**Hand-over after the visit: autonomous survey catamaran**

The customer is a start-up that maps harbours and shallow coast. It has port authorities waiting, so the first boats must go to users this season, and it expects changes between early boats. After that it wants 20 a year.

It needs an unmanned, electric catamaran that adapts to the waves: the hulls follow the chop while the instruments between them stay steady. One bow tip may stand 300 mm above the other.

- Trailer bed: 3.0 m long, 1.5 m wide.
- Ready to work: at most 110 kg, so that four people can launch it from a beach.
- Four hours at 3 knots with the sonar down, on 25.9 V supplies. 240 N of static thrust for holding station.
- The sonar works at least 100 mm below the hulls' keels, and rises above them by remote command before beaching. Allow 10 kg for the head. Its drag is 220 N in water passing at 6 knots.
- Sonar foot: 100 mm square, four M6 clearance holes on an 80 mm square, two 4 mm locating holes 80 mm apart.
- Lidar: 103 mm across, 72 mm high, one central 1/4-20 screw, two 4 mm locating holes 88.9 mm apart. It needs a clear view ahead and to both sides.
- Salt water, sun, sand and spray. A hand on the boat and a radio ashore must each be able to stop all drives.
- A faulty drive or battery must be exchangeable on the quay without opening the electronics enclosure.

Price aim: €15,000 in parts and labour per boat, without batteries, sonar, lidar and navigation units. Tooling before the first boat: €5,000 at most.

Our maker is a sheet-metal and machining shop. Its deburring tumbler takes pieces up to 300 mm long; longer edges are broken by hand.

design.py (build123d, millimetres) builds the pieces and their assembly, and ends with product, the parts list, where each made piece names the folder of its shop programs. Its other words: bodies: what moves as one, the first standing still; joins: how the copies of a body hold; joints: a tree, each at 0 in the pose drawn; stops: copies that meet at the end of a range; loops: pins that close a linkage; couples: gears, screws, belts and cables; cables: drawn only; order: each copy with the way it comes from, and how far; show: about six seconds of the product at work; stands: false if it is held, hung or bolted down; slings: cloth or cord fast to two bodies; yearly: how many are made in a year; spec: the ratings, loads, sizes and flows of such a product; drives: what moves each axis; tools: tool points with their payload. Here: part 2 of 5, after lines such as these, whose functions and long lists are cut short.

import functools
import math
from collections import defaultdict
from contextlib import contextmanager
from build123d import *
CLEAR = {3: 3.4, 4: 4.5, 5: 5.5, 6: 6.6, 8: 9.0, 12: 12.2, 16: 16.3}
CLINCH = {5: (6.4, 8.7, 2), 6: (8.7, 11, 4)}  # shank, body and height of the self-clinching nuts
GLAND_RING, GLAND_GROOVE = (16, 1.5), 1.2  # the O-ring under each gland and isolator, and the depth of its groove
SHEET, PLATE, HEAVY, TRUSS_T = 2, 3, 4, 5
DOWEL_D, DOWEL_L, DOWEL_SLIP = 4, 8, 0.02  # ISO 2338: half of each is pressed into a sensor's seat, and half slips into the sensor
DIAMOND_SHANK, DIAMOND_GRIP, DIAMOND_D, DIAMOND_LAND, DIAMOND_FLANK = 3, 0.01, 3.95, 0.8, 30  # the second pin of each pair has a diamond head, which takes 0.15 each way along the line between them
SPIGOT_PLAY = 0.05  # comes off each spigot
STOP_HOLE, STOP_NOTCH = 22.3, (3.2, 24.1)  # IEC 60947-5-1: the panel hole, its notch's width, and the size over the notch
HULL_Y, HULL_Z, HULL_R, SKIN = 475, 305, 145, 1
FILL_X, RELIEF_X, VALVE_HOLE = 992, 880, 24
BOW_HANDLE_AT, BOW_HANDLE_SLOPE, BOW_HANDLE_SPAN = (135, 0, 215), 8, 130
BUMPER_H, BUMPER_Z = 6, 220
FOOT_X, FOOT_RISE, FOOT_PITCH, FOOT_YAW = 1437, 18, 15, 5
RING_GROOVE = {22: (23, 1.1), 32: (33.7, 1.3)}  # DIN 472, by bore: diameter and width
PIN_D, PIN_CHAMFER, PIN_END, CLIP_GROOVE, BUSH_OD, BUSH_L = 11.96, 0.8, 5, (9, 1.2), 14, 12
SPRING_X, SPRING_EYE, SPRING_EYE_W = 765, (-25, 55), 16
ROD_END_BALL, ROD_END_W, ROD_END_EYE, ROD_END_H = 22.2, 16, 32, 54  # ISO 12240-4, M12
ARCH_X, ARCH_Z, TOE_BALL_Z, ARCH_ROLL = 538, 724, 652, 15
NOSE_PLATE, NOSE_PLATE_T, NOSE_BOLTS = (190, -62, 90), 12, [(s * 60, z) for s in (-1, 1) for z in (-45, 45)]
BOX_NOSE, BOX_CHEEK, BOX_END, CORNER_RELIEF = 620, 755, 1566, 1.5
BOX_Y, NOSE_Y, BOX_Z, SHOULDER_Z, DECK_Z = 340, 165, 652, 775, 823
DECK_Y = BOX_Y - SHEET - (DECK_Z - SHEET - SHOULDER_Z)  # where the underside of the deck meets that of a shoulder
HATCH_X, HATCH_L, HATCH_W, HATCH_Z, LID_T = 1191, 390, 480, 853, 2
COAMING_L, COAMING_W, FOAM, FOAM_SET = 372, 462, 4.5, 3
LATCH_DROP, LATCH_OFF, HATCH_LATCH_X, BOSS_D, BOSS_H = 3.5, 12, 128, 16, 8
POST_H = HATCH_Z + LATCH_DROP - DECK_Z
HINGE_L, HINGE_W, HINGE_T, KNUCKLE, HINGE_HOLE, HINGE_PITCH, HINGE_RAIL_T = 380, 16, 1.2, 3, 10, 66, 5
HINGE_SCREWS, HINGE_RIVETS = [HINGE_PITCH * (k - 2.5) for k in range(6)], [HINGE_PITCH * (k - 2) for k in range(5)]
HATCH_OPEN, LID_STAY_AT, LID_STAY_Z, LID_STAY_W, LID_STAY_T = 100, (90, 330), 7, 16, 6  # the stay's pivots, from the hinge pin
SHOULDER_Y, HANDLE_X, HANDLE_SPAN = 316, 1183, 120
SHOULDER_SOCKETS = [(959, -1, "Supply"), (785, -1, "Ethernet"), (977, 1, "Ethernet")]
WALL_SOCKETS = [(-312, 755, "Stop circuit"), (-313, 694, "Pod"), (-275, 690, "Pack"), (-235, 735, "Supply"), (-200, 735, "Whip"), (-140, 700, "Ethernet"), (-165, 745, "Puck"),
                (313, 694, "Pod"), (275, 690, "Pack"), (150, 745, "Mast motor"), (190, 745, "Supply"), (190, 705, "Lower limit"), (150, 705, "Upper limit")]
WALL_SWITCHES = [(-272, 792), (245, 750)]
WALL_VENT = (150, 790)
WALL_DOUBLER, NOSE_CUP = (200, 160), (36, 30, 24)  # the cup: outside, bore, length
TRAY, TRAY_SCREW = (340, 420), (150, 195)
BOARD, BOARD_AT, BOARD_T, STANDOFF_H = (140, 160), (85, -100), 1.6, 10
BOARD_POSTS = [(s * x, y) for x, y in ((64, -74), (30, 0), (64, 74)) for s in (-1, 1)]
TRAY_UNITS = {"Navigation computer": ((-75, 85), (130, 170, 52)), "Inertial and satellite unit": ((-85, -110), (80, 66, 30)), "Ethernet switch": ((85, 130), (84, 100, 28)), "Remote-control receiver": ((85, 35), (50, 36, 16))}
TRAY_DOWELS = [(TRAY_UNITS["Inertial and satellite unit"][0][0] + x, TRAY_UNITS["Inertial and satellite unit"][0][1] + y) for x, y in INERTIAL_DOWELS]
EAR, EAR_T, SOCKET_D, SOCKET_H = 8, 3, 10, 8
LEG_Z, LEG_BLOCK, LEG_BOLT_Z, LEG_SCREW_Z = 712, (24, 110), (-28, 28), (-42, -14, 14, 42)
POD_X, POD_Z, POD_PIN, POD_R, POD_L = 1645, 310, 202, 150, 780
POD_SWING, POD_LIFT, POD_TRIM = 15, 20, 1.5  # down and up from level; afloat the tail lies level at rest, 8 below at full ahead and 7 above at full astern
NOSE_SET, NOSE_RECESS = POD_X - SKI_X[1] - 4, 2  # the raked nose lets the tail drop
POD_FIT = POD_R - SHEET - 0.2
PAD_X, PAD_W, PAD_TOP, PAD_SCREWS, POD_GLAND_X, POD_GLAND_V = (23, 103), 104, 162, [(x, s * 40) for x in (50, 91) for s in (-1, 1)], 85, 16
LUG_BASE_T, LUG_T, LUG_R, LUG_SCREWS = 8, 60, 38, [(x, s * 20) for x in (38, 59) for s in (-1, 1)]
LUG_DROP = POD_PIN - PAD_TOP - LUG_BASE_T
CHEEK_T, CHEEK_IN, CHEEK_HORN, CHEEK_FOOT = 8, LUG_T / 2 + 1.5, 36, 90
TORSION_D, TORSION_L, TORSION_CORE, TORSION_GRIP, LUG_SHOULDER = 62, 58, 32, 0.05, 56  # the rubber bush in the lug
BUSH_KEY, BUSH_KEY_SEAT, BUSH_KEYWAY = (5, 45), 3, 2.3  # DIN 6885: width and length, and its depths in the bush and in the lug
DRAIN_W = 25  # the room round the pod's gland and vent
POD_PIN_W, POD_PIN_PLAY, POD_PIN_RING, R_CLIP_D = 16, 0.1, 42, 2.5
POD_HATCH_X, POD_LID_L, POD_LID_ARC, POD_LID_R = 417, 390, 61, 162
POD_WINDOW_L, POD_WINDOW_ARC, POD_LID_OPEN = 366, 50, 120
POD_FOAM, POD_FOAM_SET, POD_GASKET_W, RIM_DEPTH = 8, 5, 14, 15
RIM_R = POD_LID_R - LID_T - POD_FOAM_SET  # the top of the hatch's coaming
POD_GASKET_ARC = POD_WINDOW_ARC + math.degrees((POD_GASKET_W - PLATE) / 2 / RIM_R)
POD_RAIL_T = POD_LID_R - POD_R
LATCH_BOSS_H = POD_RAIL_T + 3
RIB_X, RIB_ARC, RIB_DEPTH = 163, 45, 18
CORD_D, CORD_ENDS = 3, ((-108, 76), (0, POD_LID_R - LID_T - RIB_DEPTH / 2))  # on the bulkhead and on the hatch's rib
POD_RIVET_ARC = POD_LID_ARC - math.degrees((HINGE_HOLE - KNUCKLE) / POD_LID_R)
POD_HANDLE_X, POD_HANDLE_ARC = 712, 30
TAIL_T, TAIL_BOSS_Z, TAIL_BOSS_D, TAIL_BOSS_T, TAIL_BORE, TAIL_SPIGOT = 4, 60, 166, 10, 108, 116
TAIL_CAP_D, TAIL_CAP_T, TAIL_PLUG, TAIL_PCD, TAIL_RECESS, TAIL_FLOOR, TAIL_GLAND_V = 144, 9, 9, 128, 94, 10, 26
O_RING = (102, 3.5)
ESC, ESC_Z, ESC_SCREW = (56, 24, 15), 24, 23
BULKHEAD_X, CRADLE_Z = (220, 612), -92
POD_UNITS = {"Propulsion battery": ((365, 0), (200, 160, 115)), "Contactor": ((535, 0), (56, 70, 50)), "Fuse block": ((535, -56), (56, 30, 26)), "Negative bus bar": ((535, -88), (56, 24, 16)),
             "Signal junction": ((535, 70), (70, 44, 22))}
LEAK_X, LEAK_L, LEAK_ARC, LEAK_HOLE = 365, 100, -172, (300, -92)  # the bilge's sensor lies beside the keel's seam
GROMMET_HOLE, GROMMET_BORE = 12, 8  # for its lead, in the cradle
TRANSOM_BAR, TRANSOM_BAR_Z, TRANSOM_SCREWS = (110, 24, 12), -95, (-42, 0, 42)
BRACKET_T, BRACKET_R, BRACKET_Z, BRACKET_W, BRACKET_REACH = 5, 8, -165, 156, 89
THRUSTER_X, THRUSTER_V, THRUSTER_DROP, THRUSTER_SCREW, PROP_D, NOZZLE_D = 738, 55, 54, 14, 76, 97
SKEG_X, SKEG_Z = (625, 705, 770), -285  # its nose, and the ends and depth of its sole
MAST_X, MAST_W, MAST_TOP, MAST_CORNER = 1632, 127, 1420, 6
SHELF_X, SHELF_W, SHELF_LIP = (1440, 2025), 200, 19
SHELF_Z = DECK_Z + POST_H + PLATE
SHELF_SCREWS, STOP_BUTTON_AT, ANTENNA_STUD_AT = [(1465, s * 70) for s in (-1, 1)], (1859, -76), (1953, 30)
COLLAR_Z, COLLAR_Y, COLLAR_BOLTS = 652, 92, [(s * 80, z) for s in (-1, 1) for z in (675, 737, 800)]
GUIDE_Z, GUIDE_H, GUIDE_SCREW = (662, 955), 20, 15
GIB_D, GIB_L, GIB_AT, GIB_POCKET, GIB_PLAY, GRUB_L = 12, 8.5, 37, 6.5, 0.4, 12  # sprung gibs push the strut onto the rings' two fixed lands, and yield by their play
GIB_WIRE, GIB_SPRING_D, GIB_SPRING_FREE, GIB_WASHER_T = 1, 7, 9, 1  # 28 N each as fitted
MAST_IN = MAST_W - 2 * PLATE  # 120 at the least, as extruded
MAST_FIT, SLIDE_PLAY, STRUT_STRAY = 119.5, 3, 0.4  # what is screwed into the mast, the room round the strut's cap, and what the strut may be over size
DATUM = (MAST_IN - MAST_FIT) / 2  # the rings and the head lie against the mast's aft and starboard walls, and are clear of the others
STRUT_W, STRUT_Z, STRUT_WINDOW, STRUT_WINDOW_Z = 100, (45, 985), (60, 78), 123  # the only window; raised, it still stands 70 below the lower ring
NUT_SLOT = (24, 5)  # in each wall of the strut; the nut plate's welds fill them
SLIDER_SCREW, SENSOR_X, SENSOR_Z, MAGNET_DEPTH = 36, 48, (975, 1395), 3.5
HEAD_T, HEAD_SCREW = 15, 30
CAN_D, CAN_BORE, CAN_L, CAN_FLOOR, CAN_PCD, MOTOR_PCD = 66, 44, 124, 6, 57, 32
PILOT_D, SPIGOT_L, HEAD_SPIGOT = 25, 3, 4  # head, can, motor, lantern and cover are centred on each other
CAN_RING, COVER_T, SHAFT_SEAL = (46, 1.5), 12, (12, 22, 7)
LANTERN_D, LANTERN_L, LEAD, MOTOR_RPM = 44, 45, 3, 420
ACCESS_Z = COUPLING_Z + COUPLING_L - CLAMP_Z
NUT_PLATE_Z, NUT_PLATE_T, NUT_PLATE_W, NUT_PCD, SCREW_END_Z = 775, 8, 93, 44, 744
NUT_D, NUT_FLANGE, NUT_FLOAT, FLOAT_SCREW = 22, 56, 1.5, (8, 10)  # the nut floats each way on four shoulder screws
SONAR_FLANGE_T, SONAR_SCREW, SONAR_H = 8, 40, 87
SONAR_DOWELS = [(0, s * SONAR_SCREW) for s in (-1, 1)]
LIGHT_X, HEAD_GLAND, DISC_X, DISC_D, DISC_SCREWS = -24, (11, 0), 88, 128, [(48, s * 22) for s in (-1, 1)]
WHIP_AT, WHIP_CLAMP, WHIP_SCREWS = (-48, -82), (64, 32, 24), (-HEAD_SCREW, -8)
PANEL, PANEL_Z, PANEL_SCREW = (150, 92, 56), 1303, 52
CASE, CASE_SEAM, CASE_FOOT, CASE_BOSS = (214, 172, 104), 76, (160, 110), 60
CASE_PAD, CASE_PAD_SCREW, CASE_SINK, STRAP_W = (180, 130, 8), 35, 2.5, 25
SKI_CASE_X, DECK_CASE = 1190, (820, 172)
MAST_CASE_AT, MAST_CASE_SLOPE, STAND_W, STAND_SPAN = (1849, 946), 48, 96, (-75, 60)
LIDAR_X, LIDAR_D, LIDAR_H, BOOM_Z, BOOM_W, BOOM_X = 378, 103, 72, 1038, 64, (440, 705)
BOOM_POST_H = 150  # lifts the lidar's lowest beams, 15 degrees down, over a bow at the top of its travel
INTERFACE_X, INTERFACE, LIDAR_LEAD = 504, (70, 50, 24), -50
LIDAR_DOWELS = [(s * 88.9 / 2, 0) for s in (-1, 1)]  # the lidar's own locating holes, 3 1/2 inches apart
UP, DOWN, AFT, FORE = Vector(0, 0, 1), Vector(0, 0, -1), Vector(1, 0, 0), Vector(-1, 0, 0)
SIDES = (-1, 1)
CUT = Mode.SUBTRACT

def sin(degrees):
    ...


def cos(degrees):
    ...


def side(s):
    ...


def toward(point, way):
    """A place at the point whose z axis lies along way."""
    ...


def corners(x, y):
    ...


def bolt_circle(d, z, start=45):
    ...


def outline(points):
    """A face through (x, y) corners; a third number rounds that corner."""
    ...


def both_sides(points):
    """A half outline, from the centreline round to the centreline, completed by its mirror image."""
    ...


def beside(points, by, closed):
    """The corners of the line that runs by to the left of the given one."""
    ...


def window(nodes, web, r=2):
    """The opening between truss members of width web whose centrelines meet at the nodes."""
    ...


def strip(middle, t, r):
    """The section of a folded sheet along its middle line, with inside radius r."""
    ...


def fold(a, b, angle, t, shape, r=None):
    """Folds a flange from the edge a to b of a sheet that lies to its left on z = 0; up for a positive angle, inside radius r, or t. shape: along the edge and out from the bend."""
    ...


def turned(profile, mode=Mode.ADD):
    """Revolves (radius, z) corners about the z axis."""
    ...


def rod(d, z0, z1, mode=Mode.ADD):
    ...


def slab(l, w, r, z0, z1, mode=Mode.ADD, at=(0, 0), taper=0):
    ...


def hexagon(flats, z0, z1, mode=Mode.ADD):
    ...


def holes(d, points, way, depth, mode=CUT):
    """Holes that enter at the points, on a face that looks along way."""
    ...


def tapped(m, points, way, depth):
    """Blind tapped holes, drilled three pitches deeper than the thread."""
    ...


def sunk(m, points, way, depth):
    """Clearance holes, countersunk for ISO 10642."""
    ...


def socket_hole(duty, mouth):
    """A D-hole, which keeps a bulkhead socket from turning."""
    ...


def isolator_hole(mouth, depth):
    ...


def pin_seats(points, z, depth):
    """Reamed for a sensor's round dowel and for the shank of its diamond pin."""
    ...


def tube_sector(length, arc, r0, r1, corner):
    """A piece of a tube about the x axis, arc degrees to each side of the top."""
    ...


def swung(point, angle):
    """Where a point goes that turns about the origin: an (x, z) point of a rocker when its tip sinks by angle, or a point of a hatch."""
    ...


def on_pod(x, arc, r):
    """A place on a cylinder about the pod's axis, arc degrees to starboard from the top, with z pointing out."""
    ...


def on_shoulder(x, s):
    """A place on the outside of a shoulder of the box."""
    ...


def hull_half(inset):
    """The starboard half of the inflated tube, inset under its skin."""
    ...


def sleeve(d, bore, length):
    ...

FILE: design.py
def make_nose_cup():
    """Closes the box behind the stub pin's nut."""
    d, bore, length = NOSE_CUP
    with BuildPart() as cup:
        rod(d, 0, length)
        rod(bore, 0, length - PLATE, CUT)
    return cup.part


# ---------------------------------------------------------------- payload box

BOX_PLAN = [(BOX_END, -BOX_Y), (BOX_END, BOX_Y), (BOX_CHEEK, BOX_Y), (BOX_NOSE, NOSE_Y), (BOX_NOSE, -NOSE_Y), (BOX_CHEEK, -BOX_Y)]


def make_box_pan():
    """The floor with its six walls folded up; the corners are welded. About the underside."""
    floor = [Vector(x, y) for x, y, _ in beside(BOX_PLAN, 2 * SHEET, True)]
    inside = [Vector(x, y) for x, y, _ in beside(BOX_PLAN, SHEET, True)]

    with BuildPart() as pan:
        extrude(outline([(p.X, p.Y) for p in floor]), SHEET)
        for k in range(6):
            a, b, c, d = floor[k - 1], floor[k], inside[k - 1], inside[k]
            along = (b - a).normalized()
            a, b = a + along * CORNER_RELIEF, b - along * CORNER_RELIEF
            u0, u1 = (c - a).dot(along) + 0.15, (d - a).dot(along) - 0.15
            knee = DECK_Y - (1.5 if abs(along.X * along.Y) > 0.1 else 0.5)  # where the wall's top turns down under the shoulder
            knees = sorted(((y - c.Y) / (d.Y - c.Y) for y in (-knee, knee) if min(c.Y, d.Y) < y < max(c.Y, d.Y)), reverse=True)
            top = [(u0 + (u1 - u0) * f, DECK_Z - BOX_Z - 3 * SHEET - max(0, abs(c.Y + (d.Y - c.Y) * f) - knee)) for f in (1, *knees, 0)]
            fold(a, b, 90, SHEET, outline([(u0, 0), (u1, 0), *top]))
        for y, z, duty in WALL_SOCKETS:
            socket_hole(duty, toward((BOX_END, y, z - BOX_Z), AFT))
        for y, z in WALL_SWITCHES:
            isolator_hole(toward((BOX_END, y, z - BOX_Z), AFT), SHEET)
        holes(CLEAR[16], [(BOX_END, WALL_VENT[0], WALL_VENT[1] - BOX_Z)], AFT, SHEET)
        holes(CLEAR[6], [(BOX_END, y, z - BOX_Z) for y, z in COLLAR_BOLTS], AFT, SHEET)
        holes(CLINCH[6][0], [(BOX_NOSE, y, ARCH_Z + z - BOX_Z) for y, z in NOSE_BOLTS], FORE, SHEET)
        holes(28, [(BOX_NOSE, 0, ARCH_Z - BOX_Z)], FORE, SHEET)
        holes(CLEAR[6], [(FOOT_X, BOX_Y, LEG_Z + z - BOX_Z) for z in LEG_SCREW_Z], side(1), 2 * BOX_Y)
    return pan.part


def make_box_deck():
    """The deck with its two shoulders. About the underside."""
    setback = SHEET * sin(22.5) / cos(22.5)
    y, run = DECK_Y - setback, (BOX_Y - SHEET - DECK_Y) / cos(45) - setback

    def cheek(y):
        return BOX_NOSE + (BOX_CHEEK - BOX_NOSE) * (y - NOSE_Y) / (BOX_Y - NOSE_Y)

    length, cut_back = BOX_END - cheek(y), cheek(BOX_Y - SHEET) - cheek(y)
    with BuildPart() as deck:
        with BuildSketch():
            add(outline([(BOX_END, -y), (BOX_END, y), (cheek(y), y), (BOX_NOSE, NOSE_Y), (BOX_NOSE, -NOSE_Y), (cheek(y), -y)]))
            with Locations((HATCH_X, 0)):
                RectangleRounded(COAMING_L - 2 * SHEET, COAMING_W - 2 * SHEET, 6, mode=CUT)
        extrude(amount=SHEET)
        fold((BOX_END, y), (cheek(y), y), -45, SHEET, outline([(0, 0), (length, 0), (length - cut_back, run), (0, run)]))
        fold((cheek(y), -y), (BOX_END, -y), -45, SHEET, outline([(0, 0), (length, 0), (length, run), (cut_back, run)]))
        holes(CLINCH[5][0], [(DECK_CASE[0], s * DECK_CASE[1] + t * CASE_PAD_SCREW, SHEET) for s in SIDES for t in SIDES], UP, SHEET)
        for x, s, duty in SHOULDER_SOCKETS:
            socket_hole(duty, Pos(0, 0, SHEET - DECK_Z) * on_shoulder(x, s))
        for s in SIDES:
            holes(CLINCH[6][0], [on_shoulder(HANDLE_X + t * HANDLE_SPAN / 2, s).position - UP * (DECK_Z - SHEET) for t in SIDES], (0, s, 1), SHEET)
    return deck.part


def make_coaming_half():
    x, y = (COAMING_L - SHEET) / 2, (COAMING_W - SHEET) / 2
    with BuildPart() as coaming:
        extrude(strip([(-x, 0), (-x, y), (x, y), (x, 0)], SHEET, SHEET), HATCH_Z - LID_T - FOAM_SET - DECK_Z)
    return coaming.part


def make_box_hatch():
    """A shallow pan; the port flange is cut back for the hinge. About the middle of the underside."""
    x, y = HATCH_L / 2 - 2 * LID_T, HATCH_W / 2 - 2 * LID_T
    top, axis = [(-x, -y), (x, -y), (x, y), (-x, y)], DECK_Z + HINGE_RAIL_T + KNUCKLE
    with BuildPart() as hatch:
        extrude(outline(top), LID_T)
        for k in range(4):
            length, depth = math.dist(top[k - 1], top[k]), HATCH_Z - 2 * LID_T - (axis + KNUCKLE + 0.2 if k == 1 else DECK_Z + 4)
            fold(top[k - 1], top[k], -90, LID_T, outline([(-1.8, 0), (length + 1.8, 0), (length + 1.8, depth), (-1.8, depth)]))
        holes(3.1, [(u, -HATCH_W / 2, axis + HINGE_HOLE - HATCH_Z + LID_T) for u in HINGE_RIVETS], side(-1), LID_T)
    return hatch.part


def make_box_gasket():
    with BuildPart() as gasket:
        with BuildSketch():
            RectangleRounded(COAMING_L + 10, COAMING_W + 10, 4)
            RectangleRounded(COAMING_L - 14, COAMING_W - 14, 4, mode=CUT)
        extrude(amount=FOAM)
    return gasket.part


def make_hinge_rail():
    with BuildPart() as rail:
        slab(HINGE_L, HINGE_W - 2, 2, -HINGE_RAIL_T, 0)
        holes(3, [(x, 0, 0) for x in HINGE_SCREWS], UP, HINGE_RAIL_T)
    return rail.part


def make_weld_boss():
    return sleeve(BOSS_D, 6, BOSS_H)


def make_stay_lug():
    """Stands on the deck, and carries the fixed end of the hatch's stay. About the pivot."""
    foot = -HINGE_RAIL_T - KNUCKLE - LID_STAY_Z
    with BuildPart() as lug:
        extrude(outline([(-16, foot), (16, foot), (8, 9, 8), (-8, 9, 8)]), LID_STAY_T)
        holes(6, [(0, 0, LID_STAY_T)], UP, LID_STAY_T)
    return lug.part


def make_deck_post():
    with BuildPart() as post:
        rod(BOSS_D, 0, POST_H)
        chamfer(post.edges().filter_by(GeomType.CIRCLE), 0.4)
        tapped(6, [(0, 0, POST_H)], UP, 14)
    return post.part


def ear_holes(at, size, z):
    """Where the two screws of an enclosure stand."""
    return [(at[0] + s * (size[0] / 2 + EAR), at[1], z) for s in SIDES]


def make_equipment_tray():
    with BuildPart() as tray:
        slab(*TRAY, 10, 0, HEAVY)
        for (x, y), (l, w, _) in list(TRAY_UNITS.values())[:3]:
            slab(l - 30, w - 36, 8, 0, HEAVY, CUT, at=(x, y))
        holes(CLEAR[6], [(x, y, HEAVY) for x, y in corners(*TRAY_SCREW)], UP, HEAVY)
        holes(4, [p for at, size in TRAY_UNITS.values() for p in ear_holes(at, size, HEAVY)], UP, HEAVY)
        holes(4.2, [(BOARD_AT[0] + x, BOARD_AT[1] + y, HEAVY) for x, y in BOARD_POSTS], UP, HEAVY)
        pin_seats(TRAY_DOWELS, HEAVY, HEAVY)
    return tray.part


def make_control_board():
    """Supply, stop circuit, throttle outputs and mast driver."""
    with BuildPart() as board:
        slab(*BOARD, 0, 0, BOARD_T)
        holes(3.2, [(x, y, BOARD_T) for x, y in BOARD_POSTS], UP, BOARD_T)
    return board.part


BOOM_DOWELS = [tuple(swung(p, LIDAR_LEAD))[:2] for p in LIDAR_DOWELS]


def make_lidar_boom():
    """A channel that stands on its post and widens to a seat for the lidar. About the lidar, on the underside of the web."""
    y, x0, x1, root = BOOM_W / 2 - 2 * HEAVY, BOOM_X[0] - LIDAR_X, BOOM_X[1] - LIDAR_X, BOOM_X[1] - BOX_NOSE
    length, deep = x1 - x0, BOOM_Z - 2 * HEAVY - DECK_Z - BOOM_POST_H
    web = [(0, 0), (length, 0), (length, 12), (root + 40, 16), (root, deep), (0, deep)]
    with BuildPart() as boom:
        with BuildSketch():
            Rectangle(x1, 2 * y, align=(Align.MIN, Align.CENTER))
            Circle(LIDAR_D / 2)
        extrude(amount=HEAVY)
        fold((x1, y), (x0, y), -90, HEAVY, outline(web))
        fold((x0, -y), (x1, -y), -90, HEAVY, outline([(length - u, w) for u, w in web]))
        holes(6.8, [(0, 0, HEAVY)], UP, HEAVY)  # 1/4-20 UNC tripod screw of the lidar
        pin_seats(BOOM_DOWELS, HEAVY, HEAVY)
        holes(4, ear_holes((INTERFACE_X - LIDAR_X, 0), INTERFACE, HEAVY), UP, HEAVY)
    return boom.part


def make_boom_post_half():
    """Stands on the deck, and carries one flange of the lidar's boom."""
    x, y = (BOOM_X[1] - BOX_NOSE - PLATE) / 2, (BOOM_W - PLATE) / 2
    with BuildPart() as post:
        extrude(strip([(-x, 0), (-x, y), (x, y), (x, 0)], PLATE, PLATE), BOOM_POST_H)
        holes(10, [(0, BOOM_W / 2, 3)], side(1), PLATE)  # drain
    return post.part


def make_case_pad():
    """The case's foot sits in the recess, and its strap runs through the tunnel beneath."""
    l, w, h = CASE_PAD
    with BuildPart() as pad:
        slab(l, w, 10, 0, h)
        slab(*CASE_FOOT, 10, h - CASE_SINK, h, CUT)
        slab(l + 2, STRAP_W + 2, 0, 0, CASE_SINK, CUT)
        sunk(5, [(0, s * CASE_PAD_SCREW, h - CASE_SINK) for s in SIDES], UP, h)
    return pad.part


# ---------------------------------------------------------------- pods

NOSE = Pos(0, 0, POD_PIN) * Rot(0, -POD_SWING, 0) * Pos(-NOSE_SET, 0, -POD_PIN / cos(POD_SWING) + NOSE_SET * sin(POD_SWING) / cos(POD_SWING))


def make_pod_shell():
    """Rolled and welded along the keel."""
    with BuildPart() as shell:
        with BuildSketch(Plane((POD_L, 0, 0), x_dir=DOWN, z_dir=AFT)):
            Circle(POD_R)
            Circle(POD_R - SHEET, mode=CUT)
        extrude(amount=-POD_L - POD_R)
        with Locations(NOSE):
            Box(2 * POD_R, 4 * POD_R, 4 * POD_R, align=(Align.MAX, Align.CENTER, Align.CENTER), mode=CUT)
        add(Pos(POD_HATCH_X, 0, 0) * tube_sector(POD_WINDOW_L + 0.4, POD_WINDOW_ARC + math.degrees(0.2 / POD_R), POD_R - 4, POD_R + 2, 0), mode=CUT)
        for s in SIDES:
            holes(24, [on_pod(POD_GLAND_X, s * math.degrees(POD_GLAND_V / POD_R), POD_R + 1).position], (0, s * POD_GLAND_V, POD_R), 5)
    return shell.part


def make_pod_nose():
    with BuildPart() as nose:
        with BuildSketch():
            Ellipse(round((POD_FIT - PLATE / 2 * sin(POD_SWING)) / cos(POD_SWING), 1), POD_FIT)
        extrude(amount=PLATE)
    return nose.part


def make_pod_bulkhead():
    with BuildPart() as bulkhead:
        with BuildSketch():
            Circle(POD_FIT)
            with Locations((0, 18)):
                Circle(104, mode=CUT)
            with Locations((0, 14 - POD_FIT)):
                Circle(8, mode=CUT)  # limber hole
        extrude(amount=SHEET)
    return bulkhead.part


def make_battery_cradle():
    """Lies between the bulkheads and the sides of the shell. About its top face."""
    length, width = BULKHEAD_X[1] - BULKHEAD_X[0] - SHEET, 2 * round(math.sqrt((POD_R - SHEET) ** 2 - (CRADLE_Z - PLATE) ** 2) - 0.08, 1)
    with BuildPart() as cradle:
        slab(length, width, 3, -PLATE, 0, at=((BULKHEAD_X[0] + SHEET + BULKHEAD_X[1]) / 2, 0))
        slab(160, 110, 15, -PLATE, 0, CUT, at=POD_UNITS["Propulsion battery"][0])
        holes(CLINCH[5][0], [p for at, size in POD_UNITS.values() for p in ear_holes(at, size, 0)], UP, PLATE)
        holes(GROMMET_HOLE, [LEAK_HOLE], UP, PLATE)
    return cradle.part


def make_tail_plate():
    with BuildPart() as plate:
        rod(2 * POD_FIT, 0, TAIL_T)
        holes(TAIL_SPIGOT + 0.4, [(0, TAIL_BOSS_Z, TAIL_T)], UP, TAIL_T)
    return plate.part


def make_tail_boss():
    """Welded to the tail plate outside and inside, so that no water passes by its screw holes."""
    r, bore = TAIL_BOSS_D / 2, TAIL_BORE / 2
    with BuildPart() as boss:
        turned([(bore, -TAIL_T), (TAIL_SPIGOT / 2, -TAIL_T), (TAIL_SPIGOT / 2, 0), (r, 0), (r, TAIL_BOSS_T - 2), (r - 2, TAIL_BOSS_T), (bore + 0.8, TAIL_BOSS_T), (bore, TAIL_BOSS_T - 1.5)])
        holes(5, bolt_circle(TAIL_PCD, TAIL_BOSS_T), UP, TAIL_BOSS_T)
    return boss.part


def make_tail_cap():
    """Closes the tail on an O-ring, and cools the two speed controllers on its inner face."""
    r, plug, root, floor = TAIL_CAP_D / 2, TAIL_BORE / 2 - 0.1, TAIL_BORE / 2 - 0.8 * O_RING[1], TAIL_CAP_T - TAIL_FLOOR
    with BuildPart() as cap:
        turned([(0, TAIL_CAP_T), (r - 2, TAIL_CAP_T), (r, TAIL_CAP_T - 2), (r, 0), (plug, 0), (plug, -2), (root, -2), (root, -6.8), (plug, -6.8), (plug, 0.8 - TAIL_PLUG), (plug - 0.8, -TAIL_PLUG),
                (TAIL_RECESS / 2, -TAIL_PLUG), (TAIL_RECESS / 2, floor), (0, floor)])
        sunk(5, bolt_circle(TAIL_PCD, TAIL_CAP_T), UP, TAIL_CAP_T)
        holes(16, [(s * TAIL_GLAND_V, 0, TAIL_CAP_T) for s in SIDES], UP, TAIL_FLOOR)
        tapped(3, [(x, y, floor) for x, y in corners(ESC_SCREW, ESC_Z)], DOWN, 6)
    return cap.part


def make_pod_pad():
    """A saddle on the pod's nose, welded all round; only the holes of the gland and the vent go through it. About the pod's axis."""
    with BuildPart() as pad:
        slab(PAD_X[1] - PAD_X[0], PAD_W, 4, POD_R - 10, PAD_TOP, at=(sum(PAD_X) / 2, 0))
        Cylinder(POD_R, 4 * PAD_X[1], rotation=(0, 90, 0), mode=CUT)
        tapped(6, [(x, y, PAD_TOP) for x, y in PAD_SCREWS], UP, 10)
        holes(16, [(POD_GLAND_X, s * POD_GLAND_V, PAD_TOP) for s in SIDES], UP, 20)
    return pad.part


def make_lug_base():
    """The notch round the gland and the vent is open aft, so that no water stands in it."""
    with BuildPart() as base:
        slab(PAD_X[1] - PAD_X[0], PAD_W - 4, 4, 0, LUG_BASE_T, at=(sum(PAD_X) / 2, 0))
        holes(CLEAR[6], [(x, y, LUG_BASE_T) for x, y in PAD_SCREWS], UP, LUG_BASE_T)
        slab(2 * DRAIN_W, 2 * POD_GLAND_V + DRAIN_W, DRAIN_W / 2, 0, LUG_BASE_T, CUT, at=(POD_GLAND_X + DRAIN_W / 2, 0))
        sunk(6, LUG_SCREWS, DOWN, LUG_BASE_T)
    return base.part


def make_hinge_lug():
    """Holds the torsion bush against a shoulder, and clocks it by a key. About the pod pin."""
    reach = TORSION_D / 2 + BUSH_KEYWAY
    with BuildPart() as lug:
        with BuildSketch():
            add(outline([(18, -LUG_DROP, 8), (68, -LUG_DROP), (68, -8, 8), (22, LUG_R, LUG_R), (-LUG_R, LUG_R, LUG_R), (-LUG_R, -LUG_R, LUG_R), (10, -LUG_R, 12)]))
            Circle(LUG_SHOULDER / 2, mode=CUT)
            Rectangle(reach, BUSH_KEY[0], align=(Align.MIN, Align.CENTER), mode=CUT)
        extrude(amount=LUG_T / 2, both=True)
        rod(TORSION_D - TORSION_GRIP, LUG_T / 2 - TORSION_L, LUG_T, CUT)
        tapped(6, [(x, -LUG_DROP, y) for x, y in LUG_SCREWS], side(-1), 14)
    return lug.part


def make_pod_hatch():
    with BuildPart() as hatch:
        add(tube_sector(POD_LID_L, POD_LID_ARC, POD_LID_R - LID_T, POD_LID_R, 6))
        holes(3.1, [on_pod(x, POD_RIVET_ARC, POD_LID_R + 1).position for x in HINGE_RIVETS], (0, sin(POD_RIVET_ARC), cos(POD_RIVET_ARC)), 4)
    return hatch.part


def arc_plate(r, depth, arc):
    """The sketch of a piece of a ring, arc degrees to each side of the top."""
    with BuildSketch() as plate:
        Circle(r)
        Circle(r - depth, mode=CUT)
        add(outline([(0, 0), (2 * r * sin(arc), 2 * r * cos(arc)), (-2 * r * sin(arc), 2 * r * cos(arc))]), mode=Mode.INTERSECT)
    return plate.sketch


def make_hatch_rib():
    """Keeps the hatch round, so that it presses the gasket at its crown too. About the pod's axis."""
    with BuildPart() as rib:
        extrude(arc_plate(POD_LID_R - LID_T, RIB_DEPTH, RIB_ARC), PLATE / 2, both=True)
        holes(CLEAR[6], [(*CORD_ENDS[1], PLATE / 2)], UP, PLATE)
    return rib.part


def make_pod_coaming_end():
    """Its cut edge is the gasket's land, true within 0.3 however the shell was rolled. About the pod's axis."""
    with BuildPart() as end:
        extrude(arc_plate(RIM_R, RIM_DEPTH, POD_WINDOW_ARC), PLATE / 2, both=True)
    return end.part


def make_pod_coaming_side():
    with BuildPart() as plate:
        slab(POD_WINDOW_L - 2 * PLATE, RIM_DEPTH, 0, -PLATE / 2, PLATE / 2)
    return plate.part


def make_pod_gasket():
    """One piece of closed-cell foam, without a joint. The coaming presses it from 8 to 5, with about 330 N in all."""
    r, length = POD_LID_R - LID_T, POD_WINDOW_L - PLATE + POD_GASKET_W
    with BuildPart() as gasket:
        add(tube_sector(length, POD_GASKET_ARC, r - POD_FOAM, r, 6))
        add(tube_sector(length - 2 * POD_GASKET_W, POD_GASKET_ARC - math.degrees(POD_GASKET_W / RIM_R), r - POD_FOAM - 1, r + 1, 3), mode=CUT)
    return gasket.part


def make_pod_hinge_rail():
    """Square bar. About its top face."""
    with BuildPart() as rail:
        slab(HINGE_L, POD_RAIL_T, 0, -POD_RAIL_T, 0)
        tapped(3, [(x, 0, 0) for x in HINGE_SCREWS], UP, 6)
    return rail.part


def make_latch_boss():
    return sleeve(BOSS_D, 6, LATCH_BOSS_H)

def make_transom_bar():
    l, w, t = TRANSOM_BAR
    with BuildPart() as bar:
        slab(l, w, 6, 0, t)
        holes(6, [(v, 0, t) for v in TRANSOM_SCREWS], UP, t)
    return bar.part


def make_thruster_bracket():
    """Hangs from the transom bar and reaches forward under the pod. About the underside."""
    x, w, rise = POD_L + TRANSOM_BAR[2] - BRACKET_R, BRACKET_W / 2, TRANSOM_BAR_Z + 14 - BRACKET_Z - BRACKET_R - BRACKET_T
    taper = w - TRANSOM_BAR[0] / 2
    with BuildPart() as bracket:
        extrude(outline([(x, -w), (x, w), (x - BRACKET_REACH, w, 15), (x - BRACKET_REACH, -w, 15)]), BRACKET_T)
        fold((x, -w), (x, w), 90, BRACKET_T, outline([(0, 0), (2 * w, 0), (2 * w, 20), (2 * w - taper, rise, 6), (taper, rise, 6), (0, 20)]), BRACKET_R)
        holes(CLEAR[5], [(THRUSTER_X + u, v, BRACKET_T) for u, v in corners(THRUSTER_SCREW, THRUSTER_V)], UP, BRACKET_T)
        holes(CLEAR[6], [(x + BRACKET_R + BRACKET_T, v, TRANSOM_BAR_Z - BRACKET_Z) for v in TRANSOM_SCREWS], AFT, BRACKET_T)
    return bracket.part


def make_skeg():
    """Stands between the nozzles and deeper than they, and takes the ground for them. About the pod's axis."""
    end, keel = POD_L + TRANSOM_BAR[2] - BRACKET_R, -POD_R - 2
    nose, toe, heel = SKEG_X
    with BuildPart() as skeg:
        extrude(outline([(end, BRACKET_Z), (end - BRACKET_REACH, BRACKET_Z), (end - BRACKET_REACH, keel, 2), (nose, keel, 2), (toe, SKEG_Z, 30), (heel, SKEG_Z, 10)]), BRACKET_T / 2, both=True)
    return skeg.part


# ---------------------------------------------------------------- mast


GIB_WAYS = (AFT, side(1))


def pair_on(way, out, z, apart=GIB_AT):
    """Where a guide ring's two gibs, or its two screws, lie on one face of the mast, so far out from its axis."""
    return [way * out + UP.cross(way) * s * apart + UP * z for s in SIDES]


def guide_holes(z):
    """For a guide ring's screws, and M8 x 1 for those of its gibs."""
    for way in GIB_WAYS:
        holes(CLEAR[4], pair_on(way, MAST_W / 2, z, GUIDE_SCREW), way, PLATE)
        holes(8, pair_on(way, MAST_W / 2, z), way, PLATE)


def make_mast_collar():
    """A hat section on the rear wall of the box. About the mast's axis."""
    wall, half = BOX_END + PLATE / 2 - MAST_X, (MAST_W - PLATE) / 2
    with BuildPart() as collar:
        extrude(Pos(0, 0, COLLAR_Z) * strip([(wall, -COLLAR_Y), (wall, -half), (half, -half), (half, half), (wall, half), (wall, COLLAR_Y)], PLATE, PLATE), SHELF_Z - PLATE - COLLAR_Z)
        holes(CLEAR[6], [(wall + PLATE / 2, y, z) for y, z in COLLAR_BOLTS], AFT, PLATE)
        guide_holes(GUIDE_Z[0])
    return collar.part


def make_shelf():
    """Reaches forward over the deck and aft between the pods. About the underside, on the mast's axis."""
    x0, x1, y = SHELF_X[0] - MAST_X, SHELF_X[1] - MAST_X - 2 * PLATE, SHELF_W / 2 - 2 * PLATE
    length, deep, root, lip = x1 - x0, POST_H - PLATE, BOX_END - SHELF_X[0], SHELF_LIP - 2 * PLATE
    web, half, lap = [(0, 0), (length, 0), (length, lip), (root, deep), (0, deep)], y - PLATE, 3 * PLATE
    button = Vector(STOP_BUTTON_AT[0] - MAST_X, STOP_BUTTON_AT[1], PLATE)
    with BuildPart() as shelf:
        slab(length, 2 * y, 0, 0, PLATE, at=((x0 + x1) / 2, 0))
        slab(STRUT_W + 6, STRUT_W + 6, 8, 0, PLATE, CUT)
        fold((x0, -y), (x1, -y), -90, PLATE, outline(web))
        fold((x1, y), (x0, y), -90, PLATE, outline([(length - u, w) for u, w in web]))
        fold((x1, -half), (x1, half), -90, PLATE, outline([(-lap, 0), (2 * half + lap, 0), (2 * half + lap, lip), (-lap, lip)]))
        holes(CLEAR[6], [(x - MAST_X, v, PLATE) for x, v in SHELF_SCREWS], UP, PLATE)
        holes(STOP_HOLE, [button], UP, PLATE)
        slab(4, STOP_NOTCH[0], 0, 0, PLATE, CUT, at=(button.X + STOP_NOTCH[1] - STOP_HOLE / 2 - 2, button.Y))
        holes(CLEAR[8], [(ANTENNA_STUD_AT[0] - MAST_X, ANTENNA_STUD_AT[1], PLATE)], UP, PLATE)
    return shelf.part


def make_case_stand():
    """Holds the sonar case aslant behind the mast. About the underside of its top."""
    (x0, x1), y = STAND_SPAN, STAND_W / 2 - 2 * PLATE

    def foot(x):
        """The point of the shelf under x, in the flange."""
        high = MAST_CASE_AT[1] - SHELF_Z + x * sin(MAST_CASE_SLOPE) - 2 * PLATE * cos(MAST_CASE_SLOPE)
        return x - x0 - high * sin(MAST_CASE_SLOPE), high * cos(MAST_CASE_SLOPE)

    length = x1 - x0
    web = [(0, 0), (length, 0), foot(x1), foot(x0)]
    with BuildPart() as stand:
        slab(length, 2 * y, 0, 0, PLATE, at=((x0 + x1) / 2, 0))
        for a, b, nodes in (((x0, -y), (x1, -y), web), ((x1, y), (x0, y), [(length - u, w) for u, w in web])):
            fold(a, b, -90, PLATE, outline(nodes) - window(nodes, 32, 3))
        holes(CLINCH[5][0], [(s * CASE_PAD_SCREW, 0, PLATE) for s in SIDES], UP, PLATE)
    return stand.part


def square_tube(w, z0, z1):
    with BuildPart() as tube:
        slab(w, w, MAST_CORNER, z0, z1)
        slab(w - 2 * PLATE, w - 2 * PLATE, MAST_CORNER - PLATE, z0, z1, CUT)
    return tube.part


HEAD_Z = MAST_TOP - HEAD_T / 2
SENSORS = [(SENSOR_X, MAST_W / 2, z) for z in SENSOR_Z]


def make_upper_mast():
    with BuildPart() as mast:
        add(square_tube(MAST_W, SHELF_Z, MAST_TOP))
        holes(CLEAR[5], [(s * HEAD_SCREW, MAST_W / 2, HEAD_Z) for s in SIDES], side(1), MAST_W)
        holes(CLEAR[5], [(WHIP_SCREWS[1], -MAST_W / 2, HEAD_Z)], side(-1), PLATE)
        guide_holes(GUIDE_Z[1])
        holes(8, SENSORS, side(1), PLATE)
        holes(3, [(-MAST_W / 2, s * PANEL_SCREW, PANEL_Z) for s in SIDES], FORE, PLATE)
    return mast.part


def make_sonar_strut():
    """The lower mast, which slides in the collar and the upper mast."""
    with BuildPart() as strut:
        add(square_tube(STRUT_W, *STRUT_Z))
        for plane in (Plane.XZ, Plane.YZ):
            with BuildSketch(plane):
                with Locations((0, STRUT_WINDOW_Z)):
                    RectangleRounded(*STRUT_WINDOW, 10)
                with Locations((0, NUT_PLATE_Z + NUT_PLATE_T / 2)):
                    SlotOverall(*NUT_SLOT)
            extrude(amount=STRUT_W, both=True, mode=CUT)
        holes(CLEAR[4], [(s * SLIDER_SCREW, STRUT_W / 2, STRUT_Z[1] - GUIDE_H / 2) for s in SIDES], side(1), STRUT_W)
    return strut.part


def make_guide_ring():
    """The strut runs on its forward and port lands. Its other two sides hold the gibs, and are screwed to the mast."""
    way = STRUT_W + 2 * DATUM
    with BuildPart() as ring:
        slab(MAST_FIT, MAST_FIT, 5, -GUIDE_H / 2, GUIDE_H / 2, at=(DATUM, DATUM))
        slab(way, way, MAST_CORNER - 1, -GUIDE_H, GUIDE_H, CUT, at=(DATUM, DATUM))
        for face in GIB_WAYS:
            holes(4, pair_on(face, MAST_IN / 2, 0, GUIDE_SCREW), face, MAST_IN / 2 - STRUT_W / 2)
            holes(GIB_D + 0.1, pair_on(face, MAST_IN / 2, 0), face, MAST_IN / 2 - STRUT_W / 2)
    return ring.part


def make_gib():
    """Its nose leads the strut in, and its pocket holds the spring."""
    r, pocket = GIB_D / 2, GIB_SPRING_D / 2 + 0.1
    with BuildPart() as gib:
        turned([(0, 0), (r - 1.2, 0), (r, 1.2), (r, GIB_L - 0.4), (r - 0.4, GIB_L), (pocket, GIB_L), (pocket, GIB_L - GIB_POCKET), (0, GIB_L - GIB_POCKET)])
    return gib.part


def make_strut_slider():
    """Caps the lower mast, lands on the upper guide ring, and carries the limit switches' magnet."""
    with BuildPart() as ring:
        slab(MAST_IN - SLIDE_PLAY, MAST_IN - SLIDE_PLAY, 5, -GUIDE_H / 2, GUIDE_H / 2)
        slab(STRUT_W + STRUT_STRAY, STRUT_W + STRUT_STRAY, MAST_CORNER - 1, -GUIDE_H, GUIDE_H, CUT)
        holes(CLEAR[4], [(s * SLIDER_SCREW, MAST_IN / 2, 0) for s in SIDES], side(1), MAST_IN)
        for t in SIDES:
            holes(8, [(s * SLIDER_SCREW, t * MAST_IN / 2, 0) for s in SIDES], side(t), MAST_IN / 2 - STRUT_W / 2 - 5)
        holes(5.9, [(SENSOR_X, (MAST_IN - SLIDE_PLAY) / 2, 0)], side(1), MAGNET_DEPTH)
    return ring.part


def make_nut_plate():
    """Lies against the aft and starboard walls of the lower mast, and is welded through a slot in the middle of each wall, between the gibs' tracks. The welds are dressed flush."""
    off = (STRUT_W - 2 * PLATE - NUT_PLATE_W) / 2
    with BuildPart() as plate:
        slab(NUT_PLATE_W, NUT_PLATE_W, 4, 0, NUT_PLATE_T, at=(off, off))
        holes(NUT_D + 2 * NUT_FLOAT, [(0, 0, NUT_PLATE_T)], UP, NUT_PLATE_T)
        holes(FLOAT_SCREW[0] + 2 * NUT_FLOAT, bolt_circle(NUT_PCD, NUT_PLATE_T), UP, NUT_PLATE_T)
    return plate.part


def make_sonar_flange():
    with BuildPart() as flange:
        slab(STRUT_W - 1, STRUT_W - 1, MAST_CORNER, -SONAR_FLANGE_T, 0)
        rod(60, -SONAR_FLANGE_T, 0, CUT)
        holes(6, corners(SONAR_SCREW, SONAR_SCREW), UP, SONAR_FLANGE_T)
        pin_seats(SONAR_DOWELS, 0, SONAR_FLANGE_T)
    return flange.part


def make_mast_head():
    """Closes the upper mast, and carries the drive on a spigot. About its top face."""
    with BuildPart() as head:
        slab(MAST_FIT, MAST_FIT, 5, -HEAD_T, 0, at=(DATUM, DATUM))
        rod(CAN_BORE - SPIGOT_PLAY, -HEAD_T - HEAD_SPIGOT, -HEAD_T)
        rod(CAN_BORE - 4, -HEAD_T - HEAD_SPIGOT, -HEAD_T, CUT)
        holes(CLEAR[4], bolt_circle(CAN_PCD, 0), UP, HEAD_T)
        holes(16, [HEAD_GLAND], UP, HEAD_T)
        tapped(8, [(LIGHT_X, 0, 0)], UP, 8)
        holes(4, DISC_SCREWS, UP, HEAD_T)
        for t in SIDES:
            tapped(5, [(x, DATUM + t * MAST_FIT / 2, -HEAD_T / 2) for x in (HEAD_SCREW, *WHIP_SCREWS)[: 2 + (t < 0)]], side(t), 12)
    return head.part


def make_head_shim():
    """Fills the gap between the head and the mast's port wall; it is cut from 1, 1.5 or 2 mm sheet, as the tube asks."""
    with BuildPart() as shim:
        slab(3 * HEAD_SCREW, HEAD_T, 2, 0, 2 * DATUM)
        holes(CLEAR[5], [(x, 0, 2 * DATUM) for x in (HEAD_SCREW, *WHIP_SCREWS)], UP, 2 * DATUM)
    return shim.part


def make_motor_can():
    """Keeps the spray from the mast motor; an O-ring in its rim seals it under the mast head. One bore in its floor centres both the motor and the lantern. About the motor's face."""
    top, pilot, bore, groove = CAN_L - CAN_FLOOR, PILOT_D / 2, CAN_BORE / 2, CAN_RING[0] / 2 + CAN_RING[1]
    with BuildPart() as can:
        turned([(pilot, 0.4 - CAN_FLOOR), (pilot + 0.4, -CAN_FLOOR), (CAN_D / 2 - 1, -CAN_FLOOR), (CAN_D / 2, 1 - CAN_FLOOR), (CAN_D / 2, top), (groove, top), (groove, top - GLAND_GROOVE),
                (bore + 0.4, top - GLAND_GROOVE), (bore, top - GLAND_GROOVE - 0.4), (bore, 0), (pilot, 0)])
        holes(CLEAR[4], bolt_circle(MOTOR_PCD, 0), UP, CAN_FLOOR)
        tapped(4, bolt_circle(CAN_PCD, top), UP, 11.5)
    return can.part


def make_lantern():
    """Houses the coupling and the 608 thrust bearing under the motor can. About the bearing's lower face."""
    spigot, top = (PILOT_D - SPIGOT_PLAY) / 2, LANTERN_L + SPIGOT_L
    with BuildPart() as lantern:
        turned([(11, 0.4 - SPIGOT_L), (11.4, -SPIGOT_L), (LANTERN_D / 2, -SPIGOT_L), (LANTERN_D / 2, LANTERN_L), (spigot, LANTERN_L), (spigot, top - 0.4), (spigot - 0.4, top), (10, top), (10, 7), (11, 7)])
        holes(CLEAR[4], bolt_circle(MOTOR_PCD, LANTERN_L), UP, top)
        holes(8, [(LANTERN_D / 2, 0, ACCESS_Z)], AFT, LANTERN_D / 2)  # reaches the coupling's clamp screw, and is plugged M8 x 1
    return lantern.part


def make_bearing_cover():
    """Its spigot enters the bearing's seat and holds the outer ring; beneath it sits the lead screw's lip seal."""
    (_, seat, depth), spigot = SHAFT_SEAL, 11 - SPIGOT_PLAY / 2
    with BuildPart() as cover:
        turned([(9.5, 0), (spigot - 0.3, 0), (spigot, -0.3), (spigot, -SPIGOT_L), (LANTERN_D / 2, -SPIGOT_L), (LANTERN_D / 2, -COVER_T), (seat / 2 + 0.5, -COVER_T), (seat / 2, 1 - COVER_T),
                (seat / 2, depth - COVER_T), (9.5, depth - COVER_T)])
        holes(CLEAR[4], bolt_circle(MOTOR_PCD, 0), UP, COVER_T)
    return cover.part


def make_ground_plane():
    with BuildPart() as disc:
        rod(DISC_D, 0, PLATE)
        holes(CLEAR[4], [(x - DISC_X, y, PLATE) for x, y in DISC_SCREWS], UP, PLATE)
    return disc.part


def make_whip_clamp():
    """About the whip's thread, on the top face."""
    l, w, h = WHIP_CLAMP
    wall = -MAST_W / 2 - WHIP_AT[1]
    with BuildPart() as clamp:
        extrude(Pos(0, 0, -h) * outline([(-14, wall - w, 12), (l - 14, wall - w, 4), (l - 14, wall), (-14, wall)]), h)
        holes(16, [(0, 0, 0)], UP, h)
        holes(CLEAR[5], [(x - WHIP_AT[0], wall, -HEAD_T / 2) for x in WHIP_SCREWS], side(1), w)
    return clamp.part


# ---------------------------------------------------------------- bought parts

KEY = {3: 2.5, 4: 3, 5: 4, 6: 5, 8: 6, 12: 10}
CAP_HEAD = {3: 5.5, 4: 7, 5: 8.5, 6: 10, 8: 13, 12: 18}
BUTTON_HEAD = {3: (5.7, 1.65), 4: (7.6, 2.2), 5: (9.5, 2.75), 6: (10.5, 3.3), 8: (14, 4.4)}
LOCK_NUT = {4: (7, 3.2, 5), 6: (10, 5.2, 7), 8: (13, 6.8, 9.2), 12: (18, 10.8, 14.4)}


def shank(m, length):
    return [(m / 2, 0.12 * m - length), (0.38 * m, -length), (0, -length)]


def make_cap_screw(m, length):
    """ISO 4762."""
    with BuildPart() as screw:
        turned([(0, m), (CAP_HEAD[m] / 2 - 0.1 * m, m), (CAP_HEAD[m] / 2, 0.9 * m), (CAP_HEAD[m] / 2, 0), (m / 2, 0), *shank(m, length)])
        hexagon(KEY[m], 0.45 * m, m, CUT)
    return screw.part


def make_button_screw(m, length):
    """ISO 7380."""
    d, h = BUTTON_HEAD[m]
    with BuildPart() as screw:
        turned([(0, h), (0.24 * d, h), (0.42 * d, 0.55 * h), (d / 2, 0.15 * h), (d / 2, 0), (m / 2, 0), *shank(m, length)])
        hexagon(0.8 * KEY[m], 0.35 * h, h, CUT)
    return screw.part


def make_sunk_screw(m, length):
    """ISO 10642."""
    with BuildPart() as screw:
        turned([(0, 0), (1.12 * m, 0), (m / 2, -0.62 * m), *shank(m, length)])
        hexagon(0.8 * KEY[m], -0.4 * m, 0, CUT)
    return screw.part


def make_set_screw(m, length):
    """ISO 4026."""
    with BuildPart() as screw:
        turned([(0, 0), (m / 2, 0), *shank(m, length)])
        hexagon(m / 2, -0.6 * m, 0, CUT)
    return screw.part


def make_tripod_screw():
    with BuildPart() as screw:
        turned([(0, 3.4), (3, 3.4), (5.5, 0.6), (5.5, 0), (3.175, 0), *shank(6.35, 11.1)])
        hexagon(4, 1.2, 3.4, CUT)
    return screw.part


def make_lock_nut(m):
    """ISO 10511."""
    flats, body, h = LOCK_NUT[m]
    with BuildPart() as nut:
        hexagon(flats, 0, body)
        rod(0.9 * flats, body, h)
        rod(m, 0, h, CUT)
    return nut.part


def make_thin_nut(m, flats, h):
    with BuildPart() as nut:
        hexagon(flats, 0, h)
        rod(m, 0, h, CUT)
    return nut.part


def make_clinch_nut(m):
    neck, body, h = CLINCH[m]
    with BuildPart() as nut:
        turned([(m / 2, -0.9), (neck / 2, -0.9), (neck / 2, 0), (body / 2, 0), (body / 2, h), (m / 2, h)])
    return nut.part


def make_blind_nut(m):
    """A self-clinching nut with a closed end, which lets no water through."""
    neck, body, _ = CLINCH[m]
    with BuildPart() as nut:
        turned([(m / 2, -0.9), (neck / 2, -0.9), (neck / 2, 0), (body / 2, 0), (body / 2, m + 5.5, 1), (0, m + 5.5), (0, m + 3), (m / 2, m + 3)])
    return nut.part


def make_retaining_ring(bore):
    """A spiral ring without lugs, for the groove of DIN 472."""
    d, width = RING_GROOVE[bore]
    with BuildPart() as ring:
        add(make_ring(bore - 2.6, d, width - 0.1))
        slab(6, 4, 0, 0, width, CUT, at=(bore / 2, 0))
    return ring.part


def make_ring(bore, d, h):
    with BuildPart() as ring:
        rod(d, 0, h)
        rod(bore, 0, h, CUT)
    return ring.part


def make_dowel(d, length):
    """ISO 2338."""
    with BuildPart() as pin:
        rod(d, 0, length)
        chamfer(pin.edges().filter_by(GeomType.CIRCLE), 0.1 * d)
    return pin.part


def make_diamond_pin():
    """A locating pin with an m6 shank. Its head stands on the seat, and is relieved to two lands that face along y."""
    shank, r, land, slope = (DIAMOND_SHANK + DIAMOND_GRIP) / 2, DIAMOND_D / 2, DIAMOND_LAND / 2, sin(DIAMOND_FLANK) / cos(DIAMOND_FLANK)
    waist = land + math.sqrt(r**2 - land**2) * slope
    with BuildPart() as pin:
        turned([(0, DOWEL_L / 2), (r, DOWEL_L / 2), (r, DOWEL_L - 0.8), (r - 0.4, DOWEL_L), (0, DOWEL_L)])
        extrude(outline([(waist, 0), (0, waist / slope), (-waist, 0), (0, -waist / slope)]), DOWEL_L, mode=Mode.INTERSECT)
        turned([(0, 0), (shank - 0.4, 0), (shank, 0.4), (shank, DOWEL_L / 2), (0, DOWEL_L / 2)])
    return pin.part


def make_e_clip():
    """DIN 6799, size 9."""
    with BuildPart() as clip:
        with BuildSketch():
            Circle(9.25)
            Circle(4.5, mode=CUT)
            Polygon((2.5, -3.7), (10, -6), (10, 6), (2.5, 3.7), align=None, mode=CUT)
        extrude(amount=1.1)
    return clip.part


def make_r_clip():
    """Its straight leg lies along x, through the pod pin."""
    over = (POD_PIN_W - POD_PIN_PLAY + R_CLIP_D) / 2
    with BuildPart() as clip:
        with BuildLine() as path:
            FilletPolyline((24, 0), (-30, 0), (-30, 18), (-17, 18), (-11, over), (10, over), (16, 5), (25, 11), radius=5)
        with BuildSketch(Plane.YZ.offset(24)):
            Circle(R_CLIP_D / 2)
        sweep(path=path.line)
    return clip.part


def make_rivet():
    grip = LID_T + HINGE_T
    with BuildPart() as rivet:
        turned([(0, 1.8), (1.4, 1.5), (2.6, 0), (1.5, 0), (1.5, -grip), (2.6, -grip), (1.4, -grip - 1.5), (0, -grip - 1.8)])
    return rivet.part


def make_bush(length):
    with BuildPart() as bush:
        turned([(6.02, 1), (10, 1), (10, 0), (BUSH_OD / 2, 0), (BUSH_OD / 2, 1.8 - length), (BUSH_OD / 2 - 0.3, 1 - length), (6.02, 1 - length)])
    return bush.part


BUSH_KEY_AT = Pos(TORSION_D / 2 - BUSH_KEY_SEAT, 0, (LUG_T - TORSION_L) / 2) * Rot(0, 90, 0)


def make_bush_key():
    """DIN 6885, form A."""
    w, length = BUSH_KEY
    with BuildPart() as key:
        with BuildSketch():
            SlotOverall(length, w)
        extrude(amount=w)
    return key.part


def make_torsion_sleeve():
    """The outer tube of the pod hinge's bush, with the rubber that is bonded in it. Its core stands out further at one end, so that it fits between the cheeks only one way round."""
    with BuildPart() as tube:
        rod(TORSION_D, LUG_T / 2 - TORSION_L, LUG_T / 2)
        chamfer(tube.edges().filter_by(GeomType.CIRCLE), 0.8)
        rod(TORSION_CORE + 0.1, -LUG_T, LUG_T, CUT)
        add(BUSH_KEY_AT * make_bush_key(), mode=CUT)
    return tube.part


def make_torsion_core():
    with BuildPart() as core:
        rod(TORSION_CORE, 0.2 - CHEEK_IN, CHEEK_IN - 0.2)
        slab(POD_PIN_W, POD_PIN_W, 0, -LUG_T, LUG_T, CUT)
    return core.part


def make_shaft_seal():
    shaft, d, h = SHAFT_SEAL
    with BuildPart() as seal:
        turned([(d / 2, 0), (d / 2, h), (shaft / 2 + 1, h), (shaft / 2 - 0.1, 3), (shaft / 2 + 1, 1), (shaft / 2 + 1, 0)])
    return seal.part


def make_o_ring(bore, cord):
    with BuildPart() as ring:
        Torus((bore + cord) / 2, cord / 2)
    return ring.part


def make_magnet():
    with BuildPart() as magnet:
        rod(6, 0, 3)
    return magnet.part


def make_bumper():
    with BuildPart() as bumper:
        turned([(0, 0), (10, 0), (8.4, -BUMPER_H), (0, -BUMPER_H)])
    return bumper.part


def make_ball(bore, width, sphere):
    with BuildPart() as ball:
        Sphere(sphere / 2)
        rod(sphere + 1, -width / 2, width / 2, Mode.INTERSECT)
        rod(bore, -width, width, CUT)
    return ball.part


def make_ball_seat(size):
    _, d, _, width, sphere = size
    with BuildPart() as seat:
        rod(d, -width / 2, width / 2)
        Sphere(sphere / 2 + 0.03, mode=CUT)
    return seat.part


def make_rod_end():
    """The ball's bore runs along x, the stud points down."""
    with BuildPart() as body:
        Cylinder(ROD_END_EYE / 2, 12, rotation=(0, 90, 0))
        chamfer(body.edges().filter_by(GeomType.CIRCLE), 1.2)
        turned([(0, -13.6), (6, -13.6), *shank(12, ROD_END_H)])
        for s in SIDES:
            holes(25.2, [(6 * s, 0, 0)], (s, 0, 0), 0.6)
        Sphere(ROD_END_BALL / 2 + 0.03, mode=CUT)
    return body.part


def spring_eye():
    with BuildSketch(Plane.XZ) as eye:
        Circle(11)
        Circle(6.03, mode=CUT)
    extrude(eye.sketch, SPRING_EYE_W / 2, both=True)


def make_spring_can():
    """The air chamber, along z from its eye."""
    with BuildPart() as can:
        spring_eye()
        turned([(0, 9), (7.5, 9), (7.5, 14), (16, 20), (20, 28, 3), (20, 112, 3), (15, 120), (11.05, 120), (11.05, 70), (0, 70)])
        holes(8, [(0, 32, 34)], side(1), 14, Mode.ADD)  # fill valve
    return can.part


def make_spring_damper():
    """The damper body that slides in the can, along -z from its eye."""
    with BuildPart() as damper:
        spring_eye()
        turned([(0, -9), (7.5, -9), (7.5, -16), (11, -20), (11, -116), (0, -116)])
    return damper.part


def make_valve(flange):
    """A hull valve: the flange lies on the skin, and the neck goes through it."""
    with BuildPart() as valve:
        turned([(0, 9), (flange / 2 - 12, 9), (flange / 2 - 10, 5), (flange / 2, 3, 2), (flange / 2, 0), (VALVE_HOLE / 2, 0), (VALVE_HOLE / 2, -22), (8, -22), (8, 2), (0, 2)])
    return valve.part


BOW_HANDLE = Pos(BOW_HANDLE_AT) * Rot(0, BOW_HANDLE_SLOPE, 0)


def make_bow_patch():
    """The base of a bow handle, bonded to the seam tape, with a socket at each end. About the hull's axis."""
    with BuildPart() as patch:
        with BuildSketch(Plane(BOW_HANDLE).offset(3.5)):
            SlotOverall(BOW_HANDLE_SPAN + 44, 34)
        extrude(amount=-14)
        holes(24, [(BOW_HANDLE * Pos(s * BOW_HANDLE_SPAN / 2, 0, 26)).position for s in SIDES], Plane(BOW_HANDLE).z_dir, 24, Mode.ADD)
        add([hull_half(-SKIN), hull_half(-SKIN).mirror(Plane.XZ)], mode=CUT)
    return patch.part


def bow_of(span, rise, r, d):
    """A round bar bent to a bow whose ends stand on z = 0."""
    with BuildPart() as bar:
        with BuildLine(Plane.XZ) as path:
            FilletPolyline((-span / 2, 0), (-span / 2, rise), (span / 2, rise), (span / 2, 0), radius=r)
        with BuildSketch(Plane.XY.shift_origin((-span / 2, 0, 0))):
            Circle(d / 2)
        sweep(path=path.line)
    return bar.part


def make_bow_grip():
    return bow_of(BOW_HANDLE_SPAN, 24, 23, 20)


def make_pull_handle():
    with BuildPart() as handle:
        with BuildSketch(Plane.XZ):
            add(outline(both_sides([(0, 22), (36, 22, 10), (44, 0), (HANDLE_SPAN / 2 + 10, 0), (HANDLE_SPAN / 2 + 10, 8, 2), (53, 8), (44, 34, 14), (0, 34)])))
        extrude(amount=10, both=True)
        holes(CLEAR[6], [(s * HANDLE_SPAN / 2, 0, 8) for s in SIDES], UP, 8)
    return handle.part


def make_pod_handle():
    """A moulded strap across the pod. About the pod's axis."""
    foot = Vector(sin(POD_HANDLE_ARC), cos(POD_HANDLE_ARC)) * (POD_R + BOSS_H + 2.5)
    along = Vector(cos(POD_HANDLE_ARC), -sin(POD_HANDLE_ARC))
    half = [tuple(foot + along * 14)[:2], tuple(foot - along * 20)[:2], (42, POD_R + 23)]
    with BuildPart() as handle:
        extrude(Plane.YZ * strip([(-y, z) for y, z in half] + half[::-1], 5, 8), 13, both=True)
        for s in SIDES:
            holes(CLEAR[6], [on_pod(0, s * POD_HANDLE_ARC, POD_R + BOSS_H + 5).position], (0, s * sin(POD_HANDLE_ARC), cos(POD_HANDLE_ARC)), 5)
    return handle.part


def make_hinge_leaf(moving):
    """About the pin, along x; the fixed leaf reaches to +y and holds the pin, the moving one reaches to -y."""
    s, count = -1 if moving else 1, 19
    with BuildPart() as leaf:
        slab(HINGE_L, HINGE_W, 0, -KNUCKLE, HINGE_T - KNUCKLE, at=(0, s * HINGE_W / 2))
        Cylinder(KNUCKLE, HINGE_L, rotation=(0, 90, 0))
        with Locations(*[(HINGE_L * ((k + 0.5) / count - 0.5), 0, 0) for k in range(1 - moving, count, 2)]):
            Box(HINGE_L / count + 0.3, 2 * KNUCKLE + 0.4, 3 * KNUCKLE, mode=CUT)
        Cylinder(1.53 if moving else 1.5, HINGE_L, rotation=(0, 90, 0), mode=CUT if moving else Mode.ADD)
        holes(3.1 if moving else CLEAR[3], [(x, s * HINGE_HOLE, 0) for x in (HINGE_RIVETS if moving else HINGE_SCREWS)], UP, KNUCKLE)
    return leaf.part


def make_latch_stud():
    with BuildPart() as stud:
        turned([(0, 10), (6, 10), (6, 8.05), (4, 8.05), (4, 2), (7.5, 2), (7.5, 0), (3, 0), *shank(6, 7)])
    return stud.part
